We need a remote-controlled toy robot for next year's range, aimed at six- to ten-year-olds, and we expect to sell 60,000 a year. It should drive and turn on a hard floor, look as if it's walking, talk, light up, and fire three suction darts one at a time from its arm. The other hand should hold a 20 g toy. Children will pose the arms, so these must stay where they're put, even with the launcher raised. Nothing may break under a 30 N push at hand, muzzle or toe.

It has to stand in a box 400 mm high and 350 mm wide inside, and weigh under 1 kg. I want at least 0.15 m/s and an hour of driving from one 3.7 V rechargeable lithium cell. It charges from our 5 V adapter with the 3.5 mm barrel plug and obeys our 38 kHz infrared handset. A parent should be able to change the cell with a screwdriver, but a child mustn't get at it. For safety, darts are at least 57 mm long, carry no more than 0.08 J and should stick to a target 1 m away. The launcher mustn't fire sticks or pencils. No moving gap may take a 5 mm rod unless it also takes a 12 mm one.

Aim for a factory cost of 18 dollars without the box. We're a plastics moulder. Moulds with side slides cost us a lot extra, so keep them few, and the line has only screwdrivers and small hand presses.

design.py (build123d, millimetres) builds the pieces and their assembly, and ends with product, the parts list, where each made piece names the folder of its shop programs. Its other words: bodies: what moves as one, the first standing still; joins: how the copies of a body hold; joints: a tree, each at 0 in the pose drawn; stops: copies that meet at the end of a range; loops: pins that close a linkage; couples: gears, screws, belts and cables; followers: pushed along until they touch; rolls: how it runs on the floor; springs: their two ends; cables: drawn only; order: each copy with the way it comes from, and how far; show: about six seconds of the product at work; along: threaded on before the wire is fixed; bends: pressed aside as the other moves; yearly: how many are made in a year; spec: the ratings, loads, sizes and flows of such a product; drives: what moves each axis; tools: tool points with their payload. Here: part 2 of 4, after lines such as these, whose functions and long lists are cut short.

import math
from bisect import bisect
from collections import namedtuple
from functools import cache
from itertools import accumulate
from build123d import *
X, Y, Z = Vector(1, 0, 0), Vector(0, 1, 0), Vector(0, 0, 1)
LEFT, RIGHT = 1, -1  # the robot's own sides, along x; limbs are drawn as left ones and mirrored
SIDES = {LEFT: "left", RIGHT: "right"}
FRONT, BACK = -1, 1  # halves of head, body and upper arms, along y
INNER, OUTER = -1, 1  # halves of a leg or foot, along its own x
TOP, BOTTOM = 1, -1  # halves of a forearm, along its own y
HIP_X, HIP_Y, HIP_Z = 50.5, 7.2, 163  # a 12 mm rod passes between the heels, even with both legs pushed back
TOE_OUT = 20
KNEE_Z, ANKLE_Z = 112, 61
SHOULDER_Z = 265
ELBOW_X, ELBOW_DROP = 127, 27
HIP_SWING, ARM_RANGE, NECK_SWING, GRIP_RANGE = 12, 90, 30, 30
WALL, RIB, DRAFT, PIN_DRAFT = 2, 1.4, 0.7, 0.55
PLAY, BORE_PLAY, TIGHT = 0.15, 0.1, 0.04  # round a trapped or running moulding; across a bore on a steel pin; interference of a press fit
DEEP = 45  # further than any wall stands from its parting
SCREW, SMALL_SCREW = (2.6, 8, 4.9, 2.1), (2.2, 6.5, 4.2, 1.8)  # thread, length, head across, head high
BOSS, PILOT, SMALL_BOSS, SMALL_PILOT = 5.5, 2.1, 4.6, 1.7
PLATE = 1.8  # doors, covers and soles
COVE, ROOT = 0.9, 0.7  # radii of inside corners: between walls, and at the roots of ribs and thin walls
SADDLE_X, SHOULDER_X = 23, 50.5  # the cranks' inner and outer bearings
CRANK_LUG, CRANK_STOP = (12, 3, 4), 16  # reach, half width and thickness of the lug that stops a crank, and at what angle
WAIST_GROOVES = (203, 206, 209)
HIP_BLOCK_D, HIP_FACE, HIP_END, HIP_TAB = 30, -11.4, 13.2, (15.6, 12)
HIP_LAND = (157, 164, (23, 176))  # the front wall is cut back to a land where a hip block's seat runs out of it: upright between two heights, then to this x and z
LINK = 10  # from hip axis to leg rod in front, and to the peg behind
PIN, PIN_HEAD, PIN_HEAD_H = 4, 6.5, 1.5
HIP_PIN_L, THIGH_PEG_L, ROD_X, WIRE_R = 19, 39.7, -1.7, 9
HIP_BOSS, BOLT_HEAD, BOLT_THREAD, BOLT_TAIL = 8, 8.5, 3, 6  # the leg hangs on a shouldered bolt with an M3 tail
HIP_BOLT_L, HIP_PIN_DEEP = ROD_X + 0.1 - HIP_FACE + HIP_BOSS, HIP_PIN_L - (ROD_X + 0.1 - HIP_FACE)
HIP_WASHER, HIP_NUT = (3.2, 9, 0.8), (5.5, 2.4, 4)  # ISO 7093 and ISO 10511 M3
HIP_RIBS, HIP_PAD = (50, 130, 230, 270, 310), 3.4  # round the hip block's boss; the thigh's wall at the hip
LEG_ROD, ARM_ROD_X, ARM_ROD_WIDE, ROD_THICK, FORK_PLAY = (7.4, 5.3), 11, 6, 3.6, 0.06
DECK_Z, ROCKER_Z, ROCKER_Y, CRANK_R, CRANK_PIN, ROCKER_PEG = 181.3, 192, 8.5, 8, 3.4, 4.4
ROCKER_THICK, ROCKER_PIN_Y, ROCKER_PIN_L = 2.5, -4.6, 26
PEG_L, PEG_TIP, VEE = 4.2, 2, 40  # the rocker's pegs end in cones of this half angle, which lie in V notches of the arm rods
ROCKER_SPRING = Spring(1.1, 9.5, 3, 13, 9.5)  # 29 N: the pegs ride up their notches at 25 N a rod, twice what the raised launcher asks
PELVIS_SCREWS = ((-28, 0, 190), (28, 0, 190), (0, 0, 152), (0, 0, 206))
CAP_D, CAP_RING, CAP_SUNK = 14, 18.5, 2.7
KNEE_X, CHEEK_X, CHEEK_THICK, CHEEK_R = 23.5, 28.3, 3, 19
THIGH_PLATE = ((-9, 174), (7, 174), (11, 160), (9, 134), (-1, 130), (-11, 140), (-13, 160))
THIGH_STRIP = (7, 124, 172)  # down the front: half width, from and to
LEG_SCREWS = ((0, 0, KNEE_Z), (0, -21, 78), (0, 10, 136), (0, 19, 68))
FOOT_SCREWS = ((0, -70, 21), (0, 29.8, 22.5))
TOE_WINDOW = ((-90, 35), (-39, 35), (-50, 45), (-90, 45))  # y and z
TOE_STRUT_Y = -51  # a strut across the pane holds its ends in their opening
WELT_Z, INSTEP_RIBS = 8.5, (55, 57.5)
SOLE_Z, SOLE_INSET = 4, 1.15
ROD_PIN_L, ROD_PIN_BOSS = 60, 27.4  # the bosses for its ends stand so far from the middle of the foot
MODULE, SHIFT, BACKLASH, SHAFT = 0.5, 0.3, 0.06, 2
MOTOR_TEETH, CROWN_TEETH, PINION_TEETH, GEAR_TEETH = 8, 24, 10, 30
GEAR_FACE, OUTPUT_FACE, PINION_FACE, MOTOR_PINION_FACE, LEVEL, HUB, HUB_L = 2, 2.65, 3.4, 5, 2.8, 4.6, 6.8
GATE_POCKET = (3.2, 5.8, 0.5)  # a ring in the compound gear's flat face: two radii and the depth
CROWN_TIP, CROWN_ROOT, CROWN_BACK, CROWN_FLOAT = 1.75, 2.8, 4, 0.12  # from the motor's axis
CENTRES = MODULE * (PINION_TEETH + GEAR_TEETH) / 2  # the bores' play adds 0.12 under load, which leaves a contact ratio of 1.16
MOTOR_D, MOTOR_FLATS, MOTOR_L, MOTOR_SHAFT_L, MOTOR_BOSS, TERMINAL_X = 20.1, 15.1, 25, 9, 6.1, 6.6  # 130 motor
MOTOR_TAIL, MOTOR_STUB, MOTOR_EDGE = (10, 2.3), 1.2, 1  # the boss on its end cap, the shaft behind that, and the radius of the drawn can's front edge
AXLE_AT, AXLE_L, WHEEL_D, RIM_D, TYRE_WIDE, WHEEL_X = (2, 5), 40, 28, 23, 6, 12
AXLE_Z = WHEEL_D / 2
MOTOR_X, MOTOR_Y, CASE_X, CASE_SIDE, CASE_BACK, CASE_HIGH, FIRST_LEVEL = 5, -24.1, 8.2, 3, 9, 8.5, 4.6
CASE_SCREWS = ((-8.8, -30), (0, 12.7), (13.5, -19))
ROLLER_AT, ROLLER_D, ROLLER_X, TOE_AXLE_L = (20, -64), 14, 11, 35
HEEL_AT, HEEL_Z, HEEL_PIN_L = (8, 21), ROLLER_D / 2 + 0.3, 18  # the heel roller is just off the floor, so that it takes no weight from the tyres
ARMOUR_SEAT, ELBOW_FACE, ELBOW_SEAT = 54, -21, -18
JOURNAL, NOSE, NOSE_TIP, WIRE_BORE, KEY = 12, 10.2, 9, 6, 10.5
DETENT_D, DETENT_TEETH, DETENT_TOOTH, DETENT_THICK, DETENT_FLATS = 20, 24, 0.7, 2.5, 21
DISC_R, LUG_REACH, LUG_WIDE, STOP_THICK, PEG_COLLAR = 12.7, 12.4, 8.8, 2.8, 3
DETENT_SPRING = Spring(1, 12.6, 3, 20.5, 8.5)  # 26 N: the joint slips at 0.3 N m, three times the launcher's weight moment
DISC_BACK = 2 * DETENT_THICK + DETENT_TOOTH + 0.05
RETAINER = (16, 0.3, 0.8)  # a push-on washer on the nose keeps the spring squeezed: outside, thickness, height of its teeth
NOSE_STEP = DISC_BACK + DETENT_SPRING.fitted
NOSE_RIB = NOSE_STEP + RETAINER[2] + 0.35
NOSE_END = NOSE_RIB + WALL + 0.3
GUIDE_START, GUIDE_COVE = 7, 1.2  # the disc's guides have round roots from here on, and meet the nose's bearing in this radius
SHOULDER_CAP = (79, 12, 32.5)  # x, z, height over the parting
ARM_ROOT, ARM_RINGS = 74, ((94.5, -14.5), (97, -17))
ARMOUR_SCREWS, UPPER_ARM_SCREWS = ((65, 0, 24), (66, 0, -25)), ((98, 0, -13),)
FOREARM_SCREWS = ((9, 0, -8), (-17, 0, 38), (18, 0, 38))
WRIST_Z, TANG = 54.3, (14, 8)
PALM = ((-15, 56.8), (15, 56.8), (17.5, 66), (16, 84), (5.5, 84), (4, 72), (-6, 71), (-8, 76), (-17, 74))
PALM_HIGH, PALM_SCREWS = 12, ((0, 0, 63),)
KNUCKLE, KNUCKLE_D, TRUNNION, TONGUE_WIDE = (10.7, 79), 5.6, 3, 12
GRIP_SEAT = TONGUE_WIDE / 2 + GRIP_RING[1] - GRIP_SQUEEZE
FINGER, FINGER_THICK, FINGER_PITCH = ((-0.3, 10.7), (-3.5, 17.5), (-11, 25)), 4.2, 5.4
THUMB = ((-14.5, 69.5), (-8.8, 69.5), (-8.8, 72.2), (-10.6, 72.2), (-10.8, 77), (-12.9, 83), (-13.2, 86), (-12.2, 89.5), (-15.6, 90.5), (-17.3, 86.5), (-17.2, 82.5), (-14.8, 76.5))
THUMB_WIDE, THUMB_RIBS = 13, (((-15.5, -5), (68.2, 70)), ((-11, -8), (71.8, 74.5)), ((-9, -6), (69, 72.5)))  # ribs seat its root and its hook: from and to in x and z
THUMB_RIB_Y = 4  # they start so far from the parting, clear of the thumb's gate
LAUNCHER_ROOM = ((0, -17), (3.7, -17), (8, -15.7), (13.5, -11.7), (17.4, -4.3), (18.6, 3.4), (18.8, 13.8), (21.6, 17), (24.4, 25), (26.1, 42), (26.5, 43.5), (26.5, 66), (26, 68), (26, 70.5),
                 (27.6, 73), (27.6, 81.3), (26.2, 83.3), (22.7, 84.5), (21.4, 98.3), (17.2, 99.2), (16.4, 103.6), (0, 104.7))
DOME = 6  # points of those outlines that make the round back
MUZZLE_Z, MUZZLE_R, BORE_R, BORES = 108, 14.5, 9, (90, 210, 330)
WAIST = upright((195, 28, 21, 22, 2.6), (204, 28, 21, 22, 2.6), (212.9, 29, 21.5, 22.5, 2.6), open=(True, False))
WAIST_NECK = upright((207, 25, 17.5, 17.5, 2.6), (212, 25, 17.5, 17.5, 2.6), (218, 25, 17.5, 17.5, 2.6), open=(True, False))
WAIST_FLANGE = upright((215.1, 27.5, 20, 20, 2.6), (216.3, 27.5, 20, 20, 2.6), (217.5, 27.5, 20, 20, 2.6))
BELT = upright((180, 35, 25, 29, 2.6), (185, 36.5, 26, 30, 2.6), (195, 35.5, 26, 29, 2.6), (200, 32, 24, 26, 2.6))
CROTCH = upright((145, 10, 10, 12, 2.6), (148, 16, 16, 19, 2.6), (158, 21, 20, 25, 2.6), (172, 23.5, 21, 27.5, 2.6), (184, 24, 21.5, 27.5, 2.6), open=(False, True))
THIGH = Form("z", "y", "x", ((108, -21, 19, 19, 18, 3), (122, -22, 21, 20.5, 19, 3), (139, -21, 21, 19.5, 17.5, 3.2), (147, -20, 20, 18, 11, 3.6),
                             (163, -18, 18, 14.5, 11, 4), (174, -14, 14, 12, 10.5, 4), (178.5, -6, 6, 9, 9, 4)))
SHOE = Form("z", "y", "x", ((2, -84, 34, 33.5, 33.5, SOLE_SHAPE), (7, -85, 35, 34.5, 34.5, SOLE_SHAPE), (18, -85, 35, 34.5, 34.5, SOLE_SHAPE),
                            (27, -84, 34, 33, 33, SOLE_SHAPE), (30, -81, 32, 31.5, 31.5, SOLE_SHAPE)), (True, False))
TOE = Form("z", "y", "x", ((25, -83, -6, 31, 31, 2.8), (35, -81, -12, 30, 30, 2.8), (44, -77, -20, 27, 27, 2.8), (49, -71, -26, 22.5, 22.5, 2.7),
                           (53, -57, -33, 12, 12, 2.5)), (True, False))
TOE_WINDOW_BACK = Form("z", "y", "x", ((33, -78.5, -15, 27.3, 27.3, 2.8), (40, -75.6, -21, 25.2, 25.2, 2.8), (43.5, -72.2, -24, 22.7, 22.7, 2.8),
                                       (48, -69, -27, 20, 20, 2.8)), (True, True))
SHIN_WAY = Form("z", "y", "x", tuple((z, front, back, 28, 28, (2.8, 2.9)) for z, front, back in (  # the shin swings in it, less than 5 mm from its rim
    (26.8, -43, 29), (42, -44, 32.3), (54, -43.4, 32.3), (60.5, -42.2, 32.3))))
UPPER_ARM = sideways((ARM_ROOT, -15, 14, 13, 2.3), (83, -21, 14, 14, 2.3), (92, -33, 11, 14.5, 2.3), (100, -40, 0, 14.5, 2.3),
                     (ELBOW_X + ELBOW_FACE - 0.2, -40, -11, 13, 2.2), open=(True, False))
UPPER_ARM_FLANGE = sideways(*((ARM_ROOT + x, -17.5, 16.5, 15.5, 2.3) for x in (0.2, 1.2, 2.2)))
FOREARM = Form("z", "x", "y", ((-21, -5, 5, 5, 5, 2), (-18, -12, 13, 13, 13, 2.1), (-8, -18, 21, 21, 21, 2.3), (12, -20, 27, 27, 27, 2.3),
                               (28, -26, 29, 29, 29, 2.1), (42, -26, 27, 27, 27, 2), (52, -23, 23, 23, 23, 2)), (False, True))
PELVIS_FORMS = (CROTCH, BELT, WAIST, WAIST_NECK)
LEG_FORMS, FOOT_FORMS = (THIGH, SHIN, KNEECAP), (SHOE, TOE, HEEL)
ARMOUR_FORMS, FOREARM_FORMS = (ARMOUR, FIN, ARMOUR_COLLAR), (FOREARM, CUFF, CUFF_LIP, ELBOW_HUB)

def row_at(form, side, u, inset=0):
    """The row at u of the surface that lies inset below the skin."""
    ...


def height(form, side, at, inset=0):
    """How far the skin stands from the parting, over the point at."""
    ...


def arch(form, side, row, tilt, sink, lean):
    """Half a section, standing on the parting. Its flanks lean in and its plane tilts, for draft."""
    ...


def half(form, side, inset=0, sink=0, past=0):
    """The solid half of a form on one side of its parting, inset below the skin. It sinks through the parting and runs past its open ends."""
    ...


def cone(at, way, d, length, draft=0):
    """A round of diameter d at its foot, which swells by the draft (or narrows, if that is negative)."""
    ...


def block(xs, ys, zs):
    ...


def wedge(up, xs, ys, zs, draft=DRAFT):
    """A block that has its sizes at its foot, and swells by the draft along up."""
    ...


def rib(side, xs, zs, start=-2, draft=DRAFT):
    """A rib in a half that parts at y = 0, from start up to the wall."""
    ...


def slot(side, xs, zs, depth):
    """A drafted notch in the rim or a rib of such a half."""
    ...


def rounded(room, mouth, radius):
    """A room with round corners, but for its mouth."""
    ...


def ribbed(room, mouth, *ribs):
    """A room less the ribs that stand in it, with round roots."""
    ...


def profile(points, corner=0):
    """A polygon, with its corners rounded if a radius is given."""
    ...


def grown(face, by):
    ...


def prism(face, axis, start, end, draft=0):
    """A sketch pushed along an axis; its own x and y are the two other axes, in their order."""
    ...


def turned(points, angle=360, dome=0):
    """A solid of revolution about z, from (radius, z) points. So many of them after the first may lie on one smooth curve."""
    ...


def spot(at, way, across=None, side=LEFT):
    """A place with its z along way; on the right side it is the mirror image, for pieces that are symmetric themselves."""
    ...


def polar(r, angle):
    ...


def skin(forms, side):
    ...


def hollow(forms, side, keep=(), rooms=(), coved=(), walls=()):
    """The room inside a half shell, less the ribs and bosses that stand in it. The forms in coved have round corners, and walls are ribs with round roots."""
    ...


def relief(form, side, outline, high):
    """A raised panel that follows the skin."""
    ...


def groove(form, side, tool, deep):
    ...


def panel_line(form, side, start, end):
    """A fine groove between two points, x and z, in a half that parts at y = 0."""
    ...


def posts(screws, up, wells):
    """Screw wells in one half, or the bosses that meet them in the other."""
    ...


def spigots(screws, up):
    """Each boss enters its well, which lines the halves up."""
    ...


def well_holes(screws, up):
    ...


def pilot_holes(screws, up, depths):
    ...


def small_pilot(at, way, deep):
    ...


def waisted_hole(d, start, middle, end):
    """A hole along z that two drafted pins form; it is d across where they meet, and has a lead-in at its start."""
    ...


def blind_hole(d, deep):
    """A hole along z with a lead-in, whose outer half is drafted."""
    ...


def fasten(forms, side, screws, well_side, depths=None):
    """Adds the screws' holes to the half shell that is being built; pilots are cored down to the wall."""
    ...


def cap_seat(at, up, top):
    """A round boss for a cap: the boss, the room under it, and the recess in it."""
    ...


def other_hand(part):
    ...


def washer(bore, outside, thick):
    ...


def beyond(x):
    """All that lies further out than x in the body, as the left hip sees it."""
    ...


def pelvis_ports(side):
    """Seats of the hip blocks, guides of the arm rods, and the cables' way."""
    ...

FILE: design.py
def hip_lands():
    """What would be a feather edge before each hip block."""
    foot, start, (x, z) = HIP_LAND
    outline = ((HIP_END - PLAY, foot), (x, foot), (x, z), (HIP_END - PLAY, start))
    return [prism(profile([(s * u, v) for u, v in outline]), "y", 0, -DEEP) for s in SIDES]


def pelvis_half(side):
    up = Y * side
    back = ROCKER_Y + ROCKER_THICK  # the rocker's pin lies in two webbed posts; the rear one guides the spring, which stands on its webs
    tip, webs, d = (back + 3.2, back + ROCKER_SPRING.fitted, PIN + 2.8) if side == BACK else (0, 0.4, PIN + 3.2)
    post = [cone((0, tip, ROCKER_Z), up, d, DEEP, DRAFT), rib(side, (-0.6, 0.6), (DECK_Z + 0.5, WAIST_GROOVES[1]), webs, PIN_DRAFT)]
    post += [rib(side, (-6, 6), (ROCKER_Z - 0.6, ROCKER_Z + 0.6), webs, PIN_DRAFT)] * (side == BACK)
    socket = cone((0, ROCKER_PIN_Y - 0.15, ROCKER_Z), Y, PIN + BORE_PLAY / 2, ROCKER_PIN_L + 0.3)
    bosses, deck = posts(PELVIS_SCREWS, up, side == BACK), rib(side, (-40, 40), (DECK_Z, DECK_Z + RIB))
    keep, walls = (post, [deck, *bosses]) if side == FRONT else (bosses + post, [deck])
    with BuildPart() as pelvis:
        add(skin((BELT,), side))
        add(skin((CROTCH, WAIST), side))
        fillet(pelvis.edges(Select.NEW).filter_by(lambda edge: side * (edge @ 0.5).Y > 1), COVE)
        add(skin((WAIST_NECK, WAIST_FLANGE), side))
        add([groove(WAIST, side, rib(side, (-32, 32), (z - 0.4, z + 0.4), -0.3), 0.6) for z in WAIST_GROOVES], mode=Mode.SUBTRACT)
        if side == FRONT:
            add(relief(BELT, side, profile(((0, 182.5), (13, 189.5), (0, 196.5), (-13, 189.5)), 1), 0.8))  # buckle
            add(cone((0, -29, 189.5), up, 8, 2.4, -5))
            add(hip_lands(), mode=Mode.SUBTRACT)
        add([groove(BELT, side, rib(side, (s * 17, s * 40), (189, 189.8), -0.3), 0.5) for s in SIDES if side == FRONT], mode=Mode.SUBTRACT)
        add(hollow(PELVIS_FORMS, side, keep, coved=(WAIST, WAIST_NECK), walls=walls), mode=Mode.SUBTRACT)
        add([*pelvis_ports(side), socket, cone((0, -side, ROCKER_Z), up, 2.8, height(BELT, side, (0, 0, ROCKER_Z), WALL) + 1, -0.5)], mode=Mode.SUBTRACT)
        fasten(PELVIS_FORMS, side, PELVIS_SCREWS, BACK)
    return pelvis.part


def make_pelvis_front():
    return pelvis_half(FRONT)


def make_pelvis_back():
    return pelvis_half(BACK)


def arc_slot(z, r, angle, wide, start, end, swing=HIP_SWING):
    """The way of a pin or cable that swings about the sideways axis at height z."""
    with BuildSketch() as way:
        SlotArc(Edge.make_three_point_arc(*(Vector(polar(r, angle + k * swing)) + Y * z for k in (-1, 0, 1))), wide)
    return prism(way.face(), "x", start, end)


def hip_block_room(wall):
    return cone((HIP_FACE - wall, 0, HIP_Z), -X, HIP_BLOCK_D - 0.9 - 2 * wall, 38, DRAFT)


@cache
def make_left_hip_block():
    """A cup whose ribbed boss takes the leg's bolt."""
    face = (HIP_FACE, 0, HIP_Z)
    keep = [cone(face, -X, HIP_WASHER[1] + 0.2, HIP_BOSS, -DRAFT), cone((HIP_FACE, -LINK, HIP_Z), -X, 2 * PIN, HIP_PIN_DEEP + RIB, -DRAFT),
            *(swung(HIP_Z, a) * wedge(-X, (HIP_FACE, HIP_FACE - HIP_BOSS + 0.5), (1, HIP_BLOCK_D / 2), (HIP_Z - RIB / 2, HIP_Z + RIB / 2), -DRAFT) for a in HIP_RIBS)]
    with BuildPart() as hip:
        add(hip_block_room(0) & beyond(HIP_END))
        tab = block((-40, 0), (-HIP_TAB[1] / 2 + 0.4, HIP_TAB[1] / 2 - 0.4), (HIP_Z + 10, DECK_Z + 3))
        add((tab & beyond(HIP_TAB[0])) - beyond(HIP_TAB[0] + WALL))
        add(hip_block_room(WALL).cut(*keep), mode=Mode.SUBTRACT)
        add([spot(face, -X) * waisted_hole(PIN - 1.5 * TIGHT, -0.1, HIP_BOSS / 2, HIP_BOSS + 1),
             spot((HIP_FACE, -LINK, HIP_Z), -X) * blind_hole(PIN - 1.5 * TIGHT, HIP_PIN_DEEP)], mode=Mode.SUBTRACT)
        add([arc_slot(HIP_Z, LINK, 0, PIN + 0.3, HIP_FACE + 1, HIP_FACE - 3, HIP_SWING - 0.7), cone((HIP_FACE + 1, 0, HIP_Z + WIRE_R), -X, 4.5, 4)], mode=Mode.SUBTRACT)
    return hip.part


def make_right_hip_block():
    return other_hand(make_left_hip_block())


def make_arm_rod():
    """Forks for the thigh's peg and the shoulder crank, and between them a V notch for the rocker."""
    w, (peg, pin) = ARM_ROD_WIDE / 2, (d / 2 + FORK_PLAY for d in (PIN, CRANK_PIN))
    floor, mouth = w + 0.6, ROCKER_Y - 0.3
    flank = lambda y, way: (y, ROCKER_Z + way * (PEG_TIP / 2 + (y - ROCKER_Y + PEG_L) * math.tan(math.radians(VEE))))
    back = ((-1, HIP_Z - 5.5), (11, HIP_Z - 5.5), (11, HIP_Z + 5.5), (w, HIP_Z + 11), (w, ROCKER_Z - 6.3), (mouth, ROCKER_Z - 6.3), flank(mouth, -1), flank(floor, -1),
            flank(floor, 1), flank(mouth, 1), (mouth, ROCKER_Z + 6.3), (w, ROCKER_Z + 6.3), (w, SHOULDER_Z - 17))
    top = ((-2.8, SHOULDER_Z - 7), (-2.8, SHOULDER_Z + 5), (-12, SHOULDER_Z + 5), (-12, SHOULDER_Z + pin), (-5.7, SHOULDER_Z + pin), (-5.7, SHOULDER_Z - pin),
           (-12, SHOULDER_Z - pin), (-12, SHOULDER_Z - 6), (-w, SHOULDER_Z - 19))
    front = ((-w, HIP_Z + peg), (7, HIP_Z + peg), (7, HIP_Z - peg), (-1, HIP_Z - peg))
    with BuildPart() as rod:
        extrude(profile([*back, *top, *front], 0.5), ROD_THICK)
    return rod.part


def make_rocker():
    """Its spring seats the pegs in the rods' notches without play. If both legs are forced the same way, the pegs ride up the notches and push the rocker
    2.5 mm back along its pin, until the hips' stops take the force."""
    r, tip = ROCKER_PEG / 2, PEG_TIP / 2
    with BuildPart() as rocker:
        with BuildSketch(Plane.XY.offset(-ROCKER_THICK)):
            SlotCenterToCenter(2 * ARM_ROD_X, 7.5)
            Circle(5.5)
        extrude(amount=ROCKER_THICK)
        add(cone((0, 0, 0), Z, PIN + 3.8, ROCKER_Y - 0.6, -DRAFT))
        with GridLocations(2 * ARM_ROD_X, 1, 2, 1):
            add(turned(((0, 0), (r, 0), (r, PEG_L - (r - tip) / math.tan(math.radians(VEE))), (tip, PEG_L), (0, PEG_L))))
        add(waisted_hole(PIN + BORE_PLAY, -ROCKER_THICK, ROCKER_THICK, ROCKER_Y), mode=Mode.SUBTRACT)
    return rocker.part


def make_rocker_spring():
    return coil(ROCKER_SPRING)


# ---- Legs and feet

def leg_half(side):
    up = X * side
    boss, room, recess = cap_seat((0, 0, KNEE_Z), up, KNEE_X)
    keep = [*posts(LEG_SCREWS, up, side == INNER), cone((side * 20, 0, ANKLE_Z), up, 8, 10, DRAFT)]
    holes = [recess, cone((side * 19, 0, ANKLE_Z), up, PIN + BORE_PLAY, 11), arc_slot(ANKLE_Z, LINK, 180, PIN + 0.6, side * 22, side * 30)]
    with BuildPart() as leg:
        add(skin(LEG_FORMS, side))
        add([boss, cone((side * 24, 0, ANKLE_Z), up, 12, CHEEK_X - 24.2, -DRAFT)])
        add(half(THIGH, side, -0.7, 1) & wedge(up, (0, side * THIGH_STRIP[0]), (-30, -10), THIGH_STRIP[1:], -2))
        if side == OUTER:
            add(relief(THIGH, side, profile(THIGH_PLATE, 3), 1.2))
        else:  # hip face with its pad and ribs, hub and the boss of the peg that works the arm rod; the ends of the front slot stop the leg
            add(cone((-4, 0, HIP_Z), up, HIP_BLOCK_D - 2, -HIP_FACE - 4.2, -DRAFT))
            keep += [cone((ROD_X, y, HIP_Z), up, d, 10, DRAFT) for y, d in ((0, BOLT_HEAD + 0.2), (LINK, 7.4))]
            keep += [cone((HIP_FACE + 0.2 + HIP_PAD, 0, HIP_Z), up, HIP_BLOCK_D - 3, 4, DRAFT),
                     wedge(up, (ROD_X - 1.5, -20), (-RIB / 2, RIB / 2), (HIP_Z - 28, HIP_Z)), wedge(up, (ROD_X - 1.5, -20), (0, 20), (HIP_Z - RIB / 2, HIP_Z + RIB / 2))]
            holes.append(spot((ROD_X, LINK, HIP_Z), up) * waisted_hole(PIN - 2 * TIGHT, -0.1, 5, 11))
            holes += [cone((0, 0, HIP_Z), up, PIN + BORE_PLAY, 13), arc_slot(HIP_Z, LINK, 180, PIN + 0.2, -7, -13, HIP_SWING - 0.5), arc_slot(HIP_Z, WIRE_R, 90, 4, -6, -13)]
        add(hollow(LEG_FORMS, side, keep, [room]), mode=Mode.SUBTRACT)
        add(holes, mode=Mode.SUBTRACT)
        fasten(LEG_FORMS, side, LEG_SCREWS, INNER)
    return leg.part


@cache
def make_left_leg_outer():
    return leg_half(OUTER)


@cache
def make_left_leg_inner():
    return leg_half(INNER)


def make_right_leg_outer():
    return other_hand(make_left_leg_outer())


def make_right_leg_inner():
    return other_hand(make_left_leg_inner())


def make_leg_rod():
    long, (wide, high) = HIP_Z - ANKLE_Z, LEG_ROD
    with BuildPart() as rod:  # a channel, against buckling
        with BuildSketch(), Locations((long / 2, 0)):
            SlotCenterToCenter(long, wide)
        extrude(amount=high, taper=1)
        with BuildSketch(Plane.XY.offset(high)), Locations((long / 2, 0)):
            SlotOverall(long - wide - 1, wide - 3.4)
        extrude(amount=WALL - high, taper=1, mode=Mode.SUBTRACT)
        add([Pos(x, 0) * shaft_hole(PIN + BORE_PLAY, 0, high) for x in (0, long)], mode=Mode.SUBTRACT)
    return rod.part


def headed_pin(length):
    r, head = PIN / 2, PIN_HEAD / 2
    with BuildPart() as pin:
        add(turned(((0, -length), (r - 0.4, -length), (r, 0.6 - length), (r, 0), (head, 0), (head, PIN_HEAD_H - 0.4), (head - 0.4, PIN_HEAD_H), (0, PIN_HEAD_H))))
    return pin.part


def make_hip_pin():
    return headed_pin(HIP_PIN_L)


def make_hip_bolt():
    """The nut draws its shoulder against the washer, which leaves the leg free to swing."""
    r, head, tail, end = PIN / 2, BOLT_HEAD / 2, BOLT_THREAD / 2, -HIP_BOLT_L - BOLT_TAIL
    with BuildPart() as bolt:
        add(turned(((0, end), (tail - 0.4, end), (tail, end + 0.4), (tail, -HIP_BOLT_L), (r - 0.15, -HIP_BOLT_L), (r, 0.3 - HIP_BOLT_L), (r, 0),
                    (head, 0), (head, PIN_HEAD_H - 0.4), (head - 0.4, PIN_HEAD_H), (0, PIN_HEAD_H))))
    return bolt.part


def make_hip_nut():
    flats, hexagon, high = HIP_NUT
    with BuildPart() as nut:
        with BuildSketch():
            RegularPolygon(flats / 2, 6, major_radius=False)
        extrude(amount=hexagon)
        add(cone((0, 0, hexagon), Z, flats - 0.3, high - hexagon, -14))
        add(cone((0, 0, 0), Z, BOLT_THREAD, high), mode=Mode.SUBTRACT)
    return nut.part


def make_thigh_peg():
    return headed_pin(THIGH_PEG_L)


def make_ankle_pin():
    return headed_pin(2 * (CHEEK_X + CHEEK_THICK) + 1.4)


def plain_pin(d, length):
    with BuildPart() as pin:
        Cylinder(d / 2, length, align=(Align.CENTER, Align.CENTER, Align.MIN))
        chamfer(pin.edges().filter_by(GeomType.CIRCLE), 0.25)
    return pin.part


def cheek_outline(foot):
    with BuildSketch() as cheek:
        with BuildLine():
            crown = CenterArc((0, ANKLE_Z), CHEEK_R, -8, 155)
            Polyline(crown @ 1, (-31, 43), (-33.5, 27), (-33.5, foot - 0.1), (14, foot - 0.1), (14, 27), crown @ 0)
        make_face()
    return cheek.face()


def within_cheek(side, x):
    """All up to x in a foot; above the ankle it leans in with the shin."""
    return prism(profile(((-side, 23), (side * x, 23), (side * x, ANKLE_Z + 9.5), (side * (x - 3.3), ANKLE_Z + 20), (-side, ANKLE_Z + 20))), "y", -DEEP, DEEP)


def toe_opening(side, outline):
    return prism(outline, "x", -side, side * DEEP, DRAFT)


def sole_outline(inset):
    halves = [arch(SHOE, side, row_at(SHOE, side, SOLE_Z + 0.5, inset), 0, 0, math.tan(math.radians(2.4))) for side in (INNER, OUTER)]
    return Pos(Z=-SOLE_Z - 0.5) * Face(Wire([h.edges().filter_by(GeomType.BSPLINE)[0] for h in halves]))


def foot_ports(side):
    """The shin's way, the toe window's opening, and the groove that holds the sole."""
    return [half(SHIN_WAY, side, 0, 1), prism(cheek_outline(27), "x", -2 * side, side * DEEP) & within_cheek(side, CHEEK_X), toe_opening(side, profile(TOE_WINDOW, 1.5)),
            prism(sole_outline(SOLE_INSET - PLAY), "z", SOLE_Z - 1, SOLE_Z + PLATE + 1) & wedge(X * side, (-side, side * 35), (-90, 40), (SOLE_Z - 0.4, SOLE_Z + PLATE + 0.4), -PIN_DRAFT)]


def foot_half(side):
    up, face = X * side, CHEEK_X + CHEEK_THICK
    ring = turned(((CAP_D / 2, face - 1), (CAP_RING / 2, face - 1), (CAP_RING / 2, face + CAP_SUNK - 0.6), (CAP_RING / 2 - 0.6, face + CAP_SUNK), (CAP_D / 2, face + CAP_SUNK)))
    tab = prism(profile(((0, 48), (side * 13, 48), (side * 9, 60), (0, 60.3))), "y", -48, -40) & wedge(up, (-side, side * 14), (-46, -41), (47, 61), -1)
    with BuildPart() as foot:
        add(skin(FOOT_FORMS, side))
        add(prism(cheek_outline(24), "x", side * 24, side * (face + 1), 3) & within_cheek(side, face))
        add([spot((0, 0, ANKLE_Z), up) * ring, tab])  # ankle ring, instep tab
        add([wedge(up, (0, side * 7.5), (-46.6, -45), (z - 0.6, z + 0.6), -1) for z in INSTEP_RIBS])
        add(groove(SHOE, side, wedge(up, (-0.3 * side, side * DEEP), (-90, 40), (WELT_Z - 0.3, WELT_Z + 0.3), PIN_DRAFT), 0.4), mode=Mode.SUBTRACT)
        if side == OUTER:
            add(cone((face - 1, 0, ANKLE_Z), up, 8, 2.6))
        add(hollow(FOOT_FORMS, side, posts(FOOT_SCREWS, up, side == INNER)), mode=Mode.SUBTRACT)
        add(foot_ports(side), mode=Mode.SUBTRACT)
        add(cone((side * ROD_PIN_BOSS, -LINK, ANKLE_Z), up, 7, CHEEK_X - ROD_PIN_BOSS + 0.5, 3))
        add([cone((side * 27, 0, ANKLE_Z), up, PIN - TIGHT if side == OUTER else PIN + BORE_PLAY, 8),
             spot((0, -LINK, ANKLE_Z), up) * shaft_hole(PIN + BORE_PLAY / 2, ROD_PIN_BOSS, ROD_PIN_L / 2 + 0.1)], mode=Mode.SUBTRACT)
        fasten(FOOT_FORMS, side, FOOT_SCREWS, INNER)
    return foot.part


@cache
def make_left_foot_outer():
    return foot_half(OUTER)


@cache
def make_left_foot_inner():
    return foot_half(INNER)


def make_right_foot_outer():
    return other_hand(make_left_foot_outer())


def make_right_foot_inner():
    return other_hand(make_left_foot_inner())


def toe_flange(side):
    """The pane's flange lies behind the wall above it and at its ends."""
    return toe_opening(side, Pos(1, 0.7) * grown(profile(TOE_WINDOW, 1.5), 0.4))


def make_toe_window():
    strut = wedge(Z, (-DEEP, DEEP), (TOE_STRUT_Y - PLATE, TOE_STRUT_Y), (TOE_WINDOW[0][1], TOE_WINDOW[-1][1] + WALL), PIN_DRAFT)
    with BuildPart() as pane:
        add(half(TOE, OUTER, WALL + 0.08, 0.5) & toe_flange(OUTER))
        add(half(TOE, OUTER, 0.5, 0.5) & toe_opening(OUTER, grown(profile(TOE_WINDOW, 1.5), -0.1)))
        add(half(TOE_WINDOW_BACK, OUTER, 0, 0.8) - strut, mode=Mode.SUBTRACT)
        split(bisect_by=Plane.YZ)
        mirror(about=Plane.YZ)
    return pane.part


def cap(bar):
    r = CAP_D / 2 - 0.1
    with BuildPart() as lid:
        add(turned(((r - 1.4, 0), (r - 0.3, 0), (r, 0.4), (r, 3), (r - 1, 3.9), (3.4, 4.1), (3, 3.6), (0, 3.6), (0, 2.2), (r - 1.5, 2.2))))
        if bar:
            with BuildSketch(Plane.XY.offset(3.2)):
                SlotOverall(10, 2.4)
            extrude(amount=1.6, taper=3)
    return lid.part


def make_joint_cap():
    return cap(False)


def make_shoulder_cap():
    return cap(True)


# ---- Gears and foot drives

def gear_outline(teeth, shift):
    """Involute teeth of 20 degrees, one of them on +x."""
    pitch, pressure = MODULE * teeth / 2, math.radians(20)
    base, tip, root = pitch * math.cos(pressure), pitch + MODULE * (0.95 + shift), pitch - MODULE * (1.25 - shift)
    involute = lambda r: math.tan(a := math.acos(min(base / r, 1))) - a
    wide = lambda r: math.degrees((MODULE * (math.pi / 2 + 2 * shift * math.tan(pressure)) - BACKLASH) / (2 * pitch) + involute(pitch) - involute(r))
    radii, edges = (root, (max(root, base) + tip) / 2, tip), []
    for middle in (360 * k / teeth for k in range(teeth)):
        rise, fall = ([polar(r, middle + way * wide(r)) for r in radii[::-way]] for way in (-1, 1))
        edges += [Edge.make_three_point_arc(*rise), Edge.make_line(rise[2], fall[0]), Edge.make_three_point_arc(*fall),
                  Edge.make_line(fall[2], polar(root, middle + 360 / teeth - wide(root)))]
    return Face(Wire(edges))


def shaft_hole(d, start, end, lead=0.3):
    return turned(((0, start), (d / 2 + lead, start), (d / 2, start + lead), (d / 2, end), (0, end)))


def make_motor_pinion():
    with BuildPart() as pinion:
        extrude(gear_outline(MOTOR_TEETH, SHIFT), MOTOR_PINION_FACE)
        add(shaft_hole(SHAFT - TIGHT, 0, MOTOR_PINION_FACE, 0.2), mode=Mode.SUBTRACT)
    return pinion.part


def gate_pocket():
    near, far, deep = GATE_POCKET
    return turned(((near, 0), (near + 0.3, deep), (far - 0.3, deep), (far, 0)))


def make_compound_gear():
    """The marks of its gates lie sunk in a pocket, clear of the rib or wheel that it runs against."""
    with BuildPart() as gear:
        extrude(gear_outline(GEAR_TEETH, -SHIFT), GEAR_FACE)
        add(gate_pocket(), mode=Mode.SUBTRACT)
        extrude(Pos(Z=GEAR_FACE) * gear_outline(PINION_TEETH, SHIFT), PINION_FACE)
        add(shaft_hole(SHAFT + 0.1, 0, GEAR_FACE + PINION_FACE), mode=Mode.SUBTRACT)
    return gear.part


def make_output_gear():
    """In a foot its hub stops against the wheel, which is pressed on flush with the axle's end."""
    with BuildPart() as gear:
        extrude(gear_outline(GEAR_TEETH, -SHIFT), OUTPUT_FACE)
        add([cone((0, 0, 0), Z, 6.4, OUTPUT_FACE + 0.2), cone((0, 0, 0), Z, HUB, HUB_L)])
        add(shaft_hole(SHAFT - TIGHT, 0, HUB_L), mode=Mode.SUBTRACT)
    return gear.part


def make_crown_gear():
    """The motor's axis lies at z = 0."""
    tip, root, back = CROWN_TIP, CROWN_ROOT, CROWN_BACK
    flank = lambda r, at_root, at_tip: Wire.make_polygon([(r, -at_root, root + 0.05), (r, -at_tip, tip), (r, at_tip, tip), (r, at_root, root + 0.05)])
    tooth = Solid.make_loft([flank(5.9, 0.5, 0.17), flank(7, 0.72, 0.1)], ruled=True)
    with BuildPart() as crown:
        add(cone((0, 0, root), Z, 14.4, back - root))
        with PolarLocations(0, CROWN_TEETH):
            add(tooth)
        add(cone((0, 0, root), -Z, HUB, root + CASE_X - MOTOR_X - PLAY, -DRAFT))
        extrude(Pos(Z=back) * gear_outline(PINION_TEETH, SHIFT), FIRST_LEVEL + LEVEL - 0.2 - back)
        add(cone((0, 0, -5), Z, SHAFT + 0.1, 14), mode=Mode.SUBTRACT)
    return crown.part


def make_motor():
    with BuildPart() as motor:
        for less, start, end in ((0, 0, 5 - MOTOR_L), (1, 5 - MOTOR_L, -MOTOR_L)):  # can and end cap
            with BuildSketch(Plane.XY.offset(start)):
                Circle((MOTOR_D - less) / 2)
                Rectangle(MOTOR_D + 1, MOTOR_FLATS - less, mode=Mode.INTERSECT)
            extrude(amount=end - start)
        fillet(motor.edges().group_by(Axis.Z)[-1], MOTOR_EDGE)
        add([cone((0, 0, 0), Z, MOTOR_BOSS, 1.6), cone((0, 0, -MOTOR_L), -Z, *MOTOR_TAIL), cone((0, 0, -MOTOR_L), -Z, SHAFT, MOTOR_TAIL[1] + MOTOR_STUB)])
        add([block((s * TERMINAL_X - 0.2, s * TERMINAL_X + 0.2), (-1, 1), (-MOTOR_L - 3, -MOTOR_L)) for s in SIDES])  # terminals
        add(cone((0, 0, -2.6), Z, SHAFT + 0.04, 5), mode=Mode.SUBTRACT)
    return motor.part


def make_motor_shaft():
    with BuildPart() as shaft:
        add(cone((0, 0, -2.5), Z, SHAFT, MOTOR_SHAFT_L + 2.5))
    return shaft.part


def make_axle():
    return plain_pin(SHAFT, AXLE_L)


def make_toe_axle():
    return plain_pin(SHAFT, TOE_AXLE_L)


def make_wheel():
    r, long = RIM_D / 2, AXLE_L / 2 - WHEEL_X
    with BuildPart() as wheel:
        add(turned(((0, 0), (2.6, 0), (2.7, 0.8), (r + 1, 0.8), (r + 0.9, long - TYRE_WIDE), (r, long - TYRE_WIDE), (r - 0.09, long - 0.4), (r - 0.45, long), (r - 1.4, long), (r - 1.5, 2.4),
                    (2.7, 2.4), (2.6, long), (0, long))))
        fillet(wheel.faces().filter_by(Plane.XY).filter_by_position(Axis.Z, 2.3, 2.5).edges(), ROOT)
        add(waisted_hole(SHAFT - 2 * TIGHT, 0, long / 2, long), mode=Mode.SUBTRACT)
    return wheel.part


def make_tyre():
    r0, r1 = RIM_D / 2 - 0.3, WHEEL_D / 2  # stretched on to the rim
    with BuildPart() as tyre:
        add(turned(((r0, 0), (r1 - 0.6, 0), (r1, 0.6), (r1, TYRE_WIDE - 0.6), (r1 - 0.6, TYRE_WIDE), (r0, TYRE_WIDE))))
    return tyre.part

def make_roller():
    r = ROLLER_D / 2
    with BuildPart() as roller:
        add(turned(((0, 0), (r - 0.8, 0), (r, 2), (r, 4), (r - 0.8, TYRE_WIDE), (r - 2.1, TYRE_WIDE), (r - 2.2, WALL), (2.6, WALL), (2.5, TYRE_WIDE), (0, TYRE_WIDE))))
        add(shaft_hole(SHAFT - TIGHT, 0, TYRE_WIDE), mode=Mode.SUBTRACT)
    return roller.part


def motor_bay():
    return (MOTOR_X - MOTOR_D / 2 - 0.1, MOTOR_X + MOTOR_D / 2 + 0.1), MOTOR_Y - MOTOR_L - 0.1


def gear_case_rooms(up):
    """Gear room, motor bay, and the saddles of axle, pin and motor. One rib spaces the axle's gears; the other stands behind the crown gear,
    just where the pinion pushes it away, and keeps 0.75 of their teeth in mesh."""
    (motor_xs, motor_back), inside = motor_bay(), (AXLE_Z - up.Z, AXLE_Z + up.Z * CASE_HIGH)
    through, crown = (inside[0] - up.Z, inside[1] + up.Z), MOTOR_X - CROWN_BACK - CROWN_FLOAT
    spacer = wedge(up, (MOTOR_X - FIRST_LEVEL + 0.25, MOTOR_X - FIRST_LEVEL + 0.25 + RIB), (-2.4, CASE_BACK + 1), through)
    thrust = wedge(up, (crown - RIB, crown), (MOTOR_Y, -CENTRES - 4.5), through, PIN_DRAFT)
    gears = wedge(up, (-CASE_X - 0.1, CASE_X + 0.1), (MOTOR_Y + RIB, CASE_BACK), inside, -DRAFT)
    motor = wedge(up, motor_xs, (motor_back - 0.1, MOTOR_Y + 0.1), (inside[0], AXLE_Z + up.Z * (MOTOR_FLATS / 2 + 0.05)), -DRAFT)
    return [ribbed(rounded(gears, -up, COVE), -up, spacer, thrust), rounded(motor, -up, COVE),
            cone((-CASE_X + 2, 0, AXLE_Z), X, SHAFT + BORE_PLAY, 19), cone((-CASE_X + 1, 0, AXLE_Z), -X, HUB + BORE_PLAY, 5), cone((-10.1, -CENTRES, AXLE_Z), X, SHAFT + 0.04, 20.2),
            cone((MOTOR_X, MOTOR_Y - 1, AXLE_Z), Y, MOTOR_BOSS + 0.1, 3.9), cone((MOTOR_X, motor_back - 2, AXLE_Z), Y, MOTOR_TAIL[0] + 0.1, 3),
            block((MOTOR_X - TERMINAL_X - 1.2, MOTOR_X + TERMINAL_X + 1.2), (motor_back - 2, motor_back + 1), (AXLE_Z - 1.6, AXLE_Z + 1.6))]


def gear_case(up, high):
    """The solid outside of a foot's gear case, round gears and motor, on one side of its shafts, which lie at AXLE_Z."""
    (motor_xs, motor_back), outside = motor_bay(), (AXLE_Z, AXLE_Z + up.Z * high)
    lean = DRAFT * up.Z  # the tray's walls swell toward the sole; the cover is a drawn-in cup
    return [wedge(up, (-CASE_X - CASE_SIDE, CASE_X + CASE_SIDE), (MOTOR_Y, CASE_BACK + RIB), outside, -lean),
            wedge(up, (motor_xs[0] - RIB, motor_xs[1] + RIB), (motor_back - RIB, MOTOR_Y + RIB), outside, -lean)]


def hollow_gear_case(up):
    """Cuts the rooms into the sole or cover that is being built."""
    gears, motor, *saddles = gear_case_rooms(up)
    for room in (gears, motor, saddles):
        add(room, mode=Mode.SUBTRACT)


def drive_frame(side):
    return Pos(side * AXLE_AT[0], AXLE_AT[1]) * Rot(Z=-side * TOE_OUT)


def roller_axles():
    """For toe and heel: the middle of the axle, and from and to how far each of its two bearings stands from there."""
    return ((*ROLLER_AT, ROLLER_D / 2), (ROLLER_X - 3.4, ROLLER_X - 0.4)), ((*HEEL_AT, HEEL_Z), (TYRE_WIDE / 2 + 0.4, TYRE_WIDE / 2 + 3.4))


def roller_bearings():
    """They open downward, through the sole."""
    bearings = []
    for (x, y, z), (near, far) in roller_axles():
        with BuildSketch() as way, Locations((y, z - 3)):
            SlotCenterToCenter(6, SHAFT + 0.15, rotation=90)
        bearings += [prism(way.face(), "x", x + s * (near - 0.2), x + s * (far + 0.2)) for s in SIDES]
    return bearings


@cache
def make_left_sole():
    top, (x, y), (u, v) = SOLE_Z + PLATE, ROLLER_AT, HEEL_AT
    with BuildPart() as sole:
        add(drive_frame(LEFT).inverse() * prism(sole_outline(SOLE_INSET), "z", SOLE_Z, top))
        add(gear_case(-Z, AXLE_Z - top + 0.5))
        fillet(sole.faces().filter_by(Plane.XY).sort_by(Axis.Z)[1].inner_wires().edges(), ROOT)
        hollow_gear_case(-Z)
        add([cone((*at, AXLE_Z), -Z, SMALL_BOSS + 1, AXLE_Z - top + 0.5, DRAFT) for at in CASE_SCREWS])
        add([wedge(-Z, (a + s * near, a + s * far), (b - 2.7, b + 2.7), (top - 0.5, c + 3)) for (a, b, c), (near, far) in roller_axles() for s in SIDES])
        add(block((x - 4, x + 4), (y - 1.5, y + 1.5), (top - 0.5, (ROLLER_D - SHAFT) / 2 - 0.08)))  # keeps the toe axle up
        add([block((u + s * (HEEL_PIN_L / 2 - 1.8), u + s * HEEL_PIN_L / 2), (v - 1.5, v + 1.5), (top - 0.5, HEEL_Z - SHAFT / 2 - 0.08)) for s in SIDES])  # and these the heel pin
        add(roller_bearings(), mode=Mode.SUBTRACT)
        add([block((s * (WHEEL_X + 0.1), s * (AXLE_L / 2 + 0.8)), (-12, 12), (0, top + 1)) for s in SIDES], mode=Mode.SUBTRACT)
        add([block((x + s * (ROLLER_X - 0.25), x + s * (ROLLER_X + TYRE_WIDE + 0.5)), (y - 7.6, y + 7.6), (0, top + 1)) for s in SIDES], mode=Mode.SUBTRACT)
        add(block((u - TYRE_WIDE / 2 - 0.25, u + TYRE_WIDE / 2 + 0.25), (v - 7.4, v + 7.4), (0, top + 1)), mode=Mode.SUBTRACT)
        add([small_pilot((*at, AXLE_Z + 0.5), -Z, AXLE_Z + 0.5 - top) for at in CASE_SCREWS], mode=Mode.SUBTRACT)
    return sole.part


def make_right_sole():
    return other_hand(make_left_sole())


@cache
def make_left_gear_cover():
    with BuildPart() as cover:
        add(gear_case(Z, CASE_HIGH + PLATE))
        fillet(cover.faces().sort_by(Axis.Z)[-1].edges(), WALL)
        hollow_gear_case(Z)
        for (x, y), (u, v) in zip(CASE_SCREWS, ((2.8, 0), (0, -2.8), (-2.8, 0))):  # ears
            add([cone((x, y, AXLE_Z), Z, 5.6, PLATE), block((x - 2.8, x + 2.8) if v else (x, x + u), (y, y + v) if v else (y - 2.8, y + 2.8), (AXLE_Z, AXLE_Z + PLATE))])
        add([cone((*at, AXLE_Z), Z, SMALL_SCREW[0] + 0.2, PLATE) for at in CASE_SCREWS], mode=Mode.SUBTRACT)
    return cover.part


def make_right_gear_cover():
    return other_hand(make_left_gear_cover())


# ---- Shoulders and elbows

def detent_teeth(base, way, phase):
    """A ring of V teeth that stands on z = base."""
    step = 180 / DETENT_TEETH
    flank = lambda r: Wire.make_polygon([(r, k * r * math.tan(math.radians(step * share)), base + way * h)
                                         for k, share, h in ((-1, 0.85, -0.05), (-1, 0.12, DETENT_TOOTH), (1, 0.12, DETENT_TOOTH), (1, 0.85, -0.05))])
    tooth = Solid.make_loft([flank(6.8), flank(DETENT_D / 2 - 0.3)], ruled=True)
    return [Rot(Z=step * (2 * k + phase)) * tooth for k in range(DETENT_TEETH)]


def toothed_shaft(shank):
    """A hollow shaft along z with a toothed flange on z = 0 and two stop lugs along x."""
    r, tip, end, start = DETENT_D / 2, NOSE_TIP / 2, NOSE_END, shank[-1][1]
    with BuildPart() as shaft:
        add(turned(((0, end), (tip - 0.3, end), (tip, end - 0.5), (tip, NOSE_STEP), (NOSE / 2 - 0.11, NOSE_STEP), (NOSE / 2, DETENT_THICK), (r, DETENT_THICK), (r, 0.12),
                    (JOURNAL / 2, 0.05), *shank, (0, start))))
        add(block((-LUG_REACH, LUG_REACH), (-LUG_WIDE / 2, LUG_WIDE / 2), (0.15, DETENT_THICK - 0.05)))
        add(detent_teeth(DETENT_THICK, 1, 0))
    bore, middle = WIRE_BORE / 2, (start + end) / 2
    return shaft.part, turned(((0, start - 1), (bore + 0.01 * (middle - start), start - 1), (bore, middle), (bore + 0.01 * (end - middle), end + 1), (0, end + 1)))


def crank_end():
    return ARM_ROD_X + ROD_THICK / 2 + 0.3 - ARMOUR_SEAT


def make_shoulder_crank():
    r, inner, outer, end = JOURNAL / 2, SADDLE_X - ARMOUR_SEAT - 0.2, SHOULDER_X - WALL - ARMOUR_SEAT - 0.4, crank_end()
    shaft, bore = toothed_shaft(((r, outer), (r + 1.6, outer - 0.05), (r + 1.6, outer - 1.8), (r, outer - 1.85), (r, inner), (r + 1.6, inner - 0.05), (r + 1.6, inner - 1.8),
                                 (r, inner - 1.85), (r, end)))
    with BuildPart() as crank:
        add(shaft)
        with BuildSketch(Plane.XY.offset(end)):
            with Locations((CRANK_R / 2 + 1, 0)):
                SlotCenterToCenter(CRANK_R - 2, 7)
        extrude(amount=DETENT_THICK)
        add(cone((CRANK_R, 0, end), -Z, CRANK_PIN, ROD_THICK + 0.8))
        reach, wide, thick = CRANK_LUG
        add(block((0, reach), (-wide, wide), (outer - 0.1 - thick, outer - 0.1)))  # meets the torso's stops
        add(bore, mode=Mode.SUBTRACT)
    return crank.part


def peg_key():
    """From and to along the elbow peg: its square, which the upper arm holds."""
    return ELBOW_FACE - ELBOW_SEAT - 3, ELBOW_FACE - ELBOW_SEAT - 0.1


def make_elbow_peg():
    start, end = peg_key()
    shaft, bore = toothed_shaft(((JOURNAL / 2, end), (KEY / 2 - 0.2, end), (KEY / 2 - 0.2, start), (7.8, start - 0.05), (7.8, start - PEG_COLLAR)))
    with BuildPart() as peg:
        add(shaft)
        k = KEY / 2
        add(prism(profile(((k, 0), (k - 0.08, k), (0.08 - k, k), (-k, 0), (0.08 - k, -k), (k - 0.08, -k))), "z", start - 0.3, end))
        add(bore, mode=Mode.SUBTRACT)
    return peg.part


def make_detent_disc():
    with BuildPart() as disc:
        with BuildSketch(Plane.XY.offset(DISC_BACK)):
            Circle(DISC_R)
            Rectangle(DETENT_FLATS, DETENT_FLATS, mode=Mode.INTERSECT)
            Circle(NOSE / 2 + 0.12, mode=Mode.SUBTRACT)
        extrude(amount=-DETENT_THICK)
        add(detent_teeth(DISC_BACK - DETENT_THICK, -1, 1))
    return disc.part


def coil(spring):
    return washer(spring.outer - 2 * spring.wire, spring.outer, spring.fitted)


def make_detent_spring():
    return coil(DETENT_SPRING)


def make_spring_retainer():
    (outside, thick, high), bore = RETAINER, (NOSE_TIP - TIGHT) / 2
    with BuildPart() as retainer:
        add(turned(((bore, 0), (outside / 2, 0), (outside / 2, thick), (bore + thick, thick), (bore + thick, high), (bore, high))))
    return retainer.part


def detent_housing(seat, side):
    """A U with round corners: the nose's bearing, and the disc's guides where they join it."""
    flat, start, end = DETENT_FLATS / 2 + 0.2, seat + GUIDE_START, seat + NOSE_RIB
    corners = lambda solid, x: [edge for edge in solid.edges() if edge.length > DEEP and abs((edge @ 0.5).X - x) < 1]
    outside, pocket = rib(side, (start, end + WALL), (-flat - RIB, flat + RIB)), rib(side, (seat, end), (-flat, flat), draft=-DRAFT)
    housing = outside.fillet(GUIDE_COVE + RIB, corners(outside, end + WALL)).cut(pocket.fillet(GUIDE_COVE, corners(pocket, end))).solid()
    return housing.fillet(0.5, corners(housing, start))


def detent_ribs(seat, side):
    """In a hanging limb: the housing, the flange's seat, the disc's guides, and this half's stop for each end of the range.
    At either end both lugs lie flat on a stop, which bears 5 N m.."""
    flat, flank, xs = DETENT_FLATS / 2 + 0.2, LUG_WIDE / 2, (seat - 3, seat + DETENT_THICK + 0.1)
    stops = [rib(side, xs, (-side * (flank + 0.05), -side * (flank + STOP_THICK)), LUG_REACH - 3),
             rib(side, xs, (-side * (LUG_REACH - STOP_THICK), -side * LUG_REACH), flank + 0.02)]
    pads = [rib(side, (seat + NOSE_STEP + RETAINER[1] + 0.2, seat + NOSE_RIB + 1), (s * 5.4, s * 7.4)) for s in SIDES]  # take a push on the retainer's flat
    free, joined = (rib(side, (seat + start, seat + GUIDE_START + 1), (s * flat, s * (flat + RIB))) for s, start in ((side, 3.2), (-side, 2)))  # one guide runs into the stop
    return [detent_housing(seat, side), rib(side, (seat - 4, seat - 0.12), (-8.5, 8.5)), *stops, *pads, free, joined - slot(side, (seat + 1, seat + 3.2), (-DEEP, DEEP), flank + 0.3)]


def journal_ports(seat):
    return [cone((seat + 1, 0, 0), -X, JOURNAL + 0.25, 5), cone((seat + NOSE_RIB - 1, 0, 0), X, NOSE_TIP + 0.2, 3.6)]


def armour_ports(side):
    return [*journal_ports(ARMOUR_SEAT), half(UPPER_ARM, side, -PLAY, 0.5, 0.4)]


def shoulder_boss():
    return cap_seat((SHOULDER_CAP[0], 0, SHOULDER_CAP[1]), -Y, SHOULDER_CAP[2])


def armour_half(side):
    housing, *keep = detent_ribs(ARMOUR_SEAT, side)
    walls = [housing, rib(side, (ARM_ROOT + 2.6, ARM_ROOT + 2.6 + RIB), (-20, 18)), *posts(ARMOUR_SCREWS, Y * side, side == BACK)]
    boss, room, recess = shoulder_boss()
    with BuildPart() as armour:
        add(skin(ARMOUR_FORMS, side) + [boss] * (side == FRONT))
        add(hollow(ARMOUR_FORMS, side, keep, walls=walls), mode=Mode.SUBTRACT)
        add(armour_ports(side) + [recess, room.cut(*keep, *walls)] * (side == FRONT), mode=Mode.SUBTRACT)
        fasten(ARMOUR_FORMS, side, ARMOUR_SCREWS, BACK)
    return armour.part


@cache
def make_left_armour_front():
    return armour_half(FRONT)


@cache
def make_left_armour_back():
    return armour_half(BACK)


def make_right_armour_front():
    return other_hand(make_left_armour_front())


def make_right_armour_back():
    return other_hand(make_left_armour_back())


def upper_arm_ports(side):
    start, end = (ELBOW_X + ELBOW_SEAT + z for z in peg_key())
    return [slot(side, (start - 1, end + 1), (-ELBOW_DROP - KEY / 2 - 0.08, -ELBOW_DROP + KEY / 2 + 0.08), KEY / 2 + 0.08)]


def upper_arm_half(side):
    start = ELBOW_X + ELBOW_SEAT + peg_key()[0]
    keep = [*posts(UPPER_ARM_SCREWS, Y * side, side == BACK), rib(side, (start + 0.2, start + 4), (-ELBOW_DROP - 8.5, -ELBOW_DROP + 8.5))]
    with BuildPart() as arm:
        add(skin((UPPER_ARM, UPPER_ARM_FLANGE), side))
        add([panel_line(UPPER_ARM, side, (x - 15, z - 15), (x + 15, z + 15)) for x, z in ARM_RINGS], mode=Mode.SUBTRACT)
        add(hollow([UPPER_ARM], side, keep), mode=Mode.SUBTRACT)
        add(upper_arm_ports(side), mode=Mode.SUBTRACT)
        fasten([UPPER_ARM], side, UPPER_ARM_SCREWS, BACK)
    return arm.part


@cache
def make_left_upper_arm_front():
    return upper_arm_half(FRONT)


@cache
def make_left_upper_arm_back():
    return upper_arm_half(BACK)


def make_right_upper_arm_front():
    return other_hand(make_left_upper_arm_front())


def make_right_upper_arm_back():
    return other_hand(make_left_upper_arm_back())


def elbow_ribs(side):
    return [Rot(X=180) * r for r in detent_ribs(ELBOW_SEAT, -side)]


# ---- Forearm and hand

def forearm_ports(side):
    return [*journal_ports(ELBOW_SEAT), slot(side, (-TANG[0] / 2 - 0.1, TANG[0] / 2 + 0.1), (WRIST_Z - 2, WRIST_Z + 3), TANG[1] + 0.1)]


def forearm_half(side):
    housing, seat, *keep = elbow_ribs(side)
    walls = [rib(side, (-30, 30), (WRIST_Z, WRIST_Z + WALL)), housing, seat, *posts(FOREARM_SCREWS, Y * side, side == BOTTOM)]
    with BuildPart() as forearm:
        add(skin(FOREARM_FORMS, side))
        if side == TOP:
            add(relief(FOREARM, side, profile(((15, -7), (-5, -5), (-9, 4), (2, 13), (5, 34), (21, 34), (21, 10)), 2.5), 1.1))  # guard plate
        add(hollow(FOREARM_FORMS, side, keep, walls=walls), mode=Mode.SUBTRACT)
        add(forearm_ports(side), mode=Mode.SUBTRACT)
        fasten(FOREARM_FORMS, side, FOREARM_SCREWS, BOTTOM)
    return forearm.part


def make_forearm_top():
    return other_hand(forearm_half(TOP))


def make_forearm_bottom():
    return other_hand(forearm_half(BOTTOM))


def strip(line, thick):
    """The outline of a curved finger."""
    with BuildSketch() as outline:
        with BuildLine():
            FilletPolyline(*line, radius=6)
            offset(amount=thick / 2, side=Side.BOTH)
        make_face()
    face = outline.face()
    return face if face.normal_at().Z > 0 else -face


def thumb_outline():
    return profile(THUMB, 0.45)


def palm_ports(side):
    """The fingers' way, whose flanks are their stops, and the thumb's seat."""
    w, swing = FINGER_THICK / 2 + 0.09, (0, GRIP_RANGE)
    flanks = [[Vector(KNUCKLE) + Vector(way * w, reach).rotate(Axis.Z, angle) for reach in (0, 12)] for way, angle in zip((1, -1), swing)]
    way = profile([(p.X, p.Y) for p in (*flanks[0], *flanks[1][::-1])])
    return [prism(way, "y", -side, side * (TONGUE_WIDE / 2 + 0.1), PIN_DRAFT), cone((KNUCKLE[0], -side, KNUCKLE[1]), Y * side, KNUCKLE_D + 0.5, GRIP_SEAT + 1, -DRAFT),
            prism(grown(thumb_outline(), 0.08), "y", -side, side * (THUMB_WIDE / 2 + 0.08), 1)]


def palm_room(side, wall):
    return prism(grown(profile(PALM, 2.6), -wall), "y", -side, side * (PALM_HIGH - wall), 1)


def palm_half(side):
    up, (x, z), tang = Y * side, KNUCKLE, TANG[0] / 2
    keep = [*posts(PALM_SCREWS, up, side == BOTTOM), cone((x, side * GRIP_SEAT, z), up, 7.4, 8, DRAFT), *(rib(side, xs, zs, THUMB_RIB_Y) for xs, zs in THUMB_RIBS)]
    with BuildPart() as palm:
        add(prism(profile(PALM, 2.6), "y", 0, side * PALM_HIGH, 1))
        fillet(palm.faces().sort_by(Axis.Y)[-1 if side == TOP else 0].edges(), 1.8)
        add([wedge(up, (-tang, tang), (0, side * TANG[1]), (WRIST_Z - 1, PALM[0][1] + 1), -DRAFT),
             wedge(up, (-tang - 3, tang + 3), (0, side * (TANG[1] + 2)), (WRIST_Z - 2.2, WRIST_Z - 0.2), -DRAFT)])  # tang and its flange
        add(palm_room(side, WALL).fuse(tang_room(side, WALL)).cut(*keep), mode=Mode.SUBTRACT)
        add([*palm_ports(side), cone((x, 0, z), up, TRUNNION + PLAY, PALM_HIGH - 1.5)], mode=Mode.SUBTRACT)
        if side == BOTTOM:
            add(well_holes(PALM_SCREWS, up), mode=Mode.SUBTRACT)
        else:
            add(spigots(PALM_SCREWS, up))
            add(pilot_holes(PALM_SCREWS, up, [PALM_HIGH - WALL]), mode=Mode.SUBTRACT)
    return palm.part


def tang_room(side, wall):
    return slot(side, (wall - TANG[0] / 2, TANG[0] / 2 - wall), (WRIST_Z - 2.2 + wall, PALM[0][1] + 3), TANG[1] - wall)


def make_palm_top():
    return other_hand(palm_half(TOP))


def make_palm_bottom():
    return other_hand(palm_half(BOTTOM))


def make_fingers():
    with BuildPart() as finger:
        extrude(Plane.XZ * strip(FINGER, FINGER_THICK - 0.3), FINGER_PITCH / 2 + 0.3, both=True)
        fillet([edge for face in finger.faces().filter_by(Axis.Y) for edge in face.edges()], 1.6)
    with BuildPart() as fingers:
        with BuildSketch(Plane.XZ), Locations((0, FINGER[0][1] / 2)):
            SlotCenterToCenter(FINGER[0][1], FINGER_THICK, rotation=90)  # the tongue between the palm's halves
        extrude(amount=TONGUE_WIDE / 2, both=True)
        with GridLocations(1, FINGER_PITCH, 1, 4):
            add(finger.part)
        add([cone((0, -TONGUE_WIDE / 2, 0), Y, KNUCKLE_D - 1, TONGUE_WIDE), cone((0, 2 - PALM_HIGH, 0), Y, TRUNNION, 2 * PALM_HIGH - 4)])
    return fingers.part


def make_thumb():
    with BuildPart() as thumb:
        add([prism(thumb_outline(), "y", 0, side * THUMB_WIDE / 2, 1) for side in SIDES])
    return thumb.part


# ---- Launcher

def half_turned(points, side):
    return Rot(Z=90 - 90 * side) * turned(points, 180, DOME)


def launcher_ports(side):
    return [*journal_ports(ELBOW_SEAT), cone((0, 0, 100), Z, 2 * MUZZLE_R + 2 * PLAY, 8), slot(side, (-30, -25), (51, 53), 7)]


def launcher_middle():
    """Up to the middle of the launcher's wall."""
    return turned(((0, -18), (4, -18), *((r + 0.8, z - 0.5 * (z < 0)) for r, z in LAUNCHER_ROOM[2:-5]), (23.6, 85.2), (22.2, 99), (18.1, 100), (17.3, 104.6), (0, 105.7)), dome=DOME)


def launcher_room(ring):
    """Its corners are round at the ring that holds the muzzle and at the two steps of the nose."""
    whole = turned(LAUNCHER_ROOM, dome=DOME)
    room = whole.cut(ring).solid()
    rims = room.edges().filter_by(GeomType.CIRCLE).sort_by(Axis.Z)
    return room.fillet(COVE, [*new_edges(whole, ring, combined=room), rims[-3], rims[-1]])
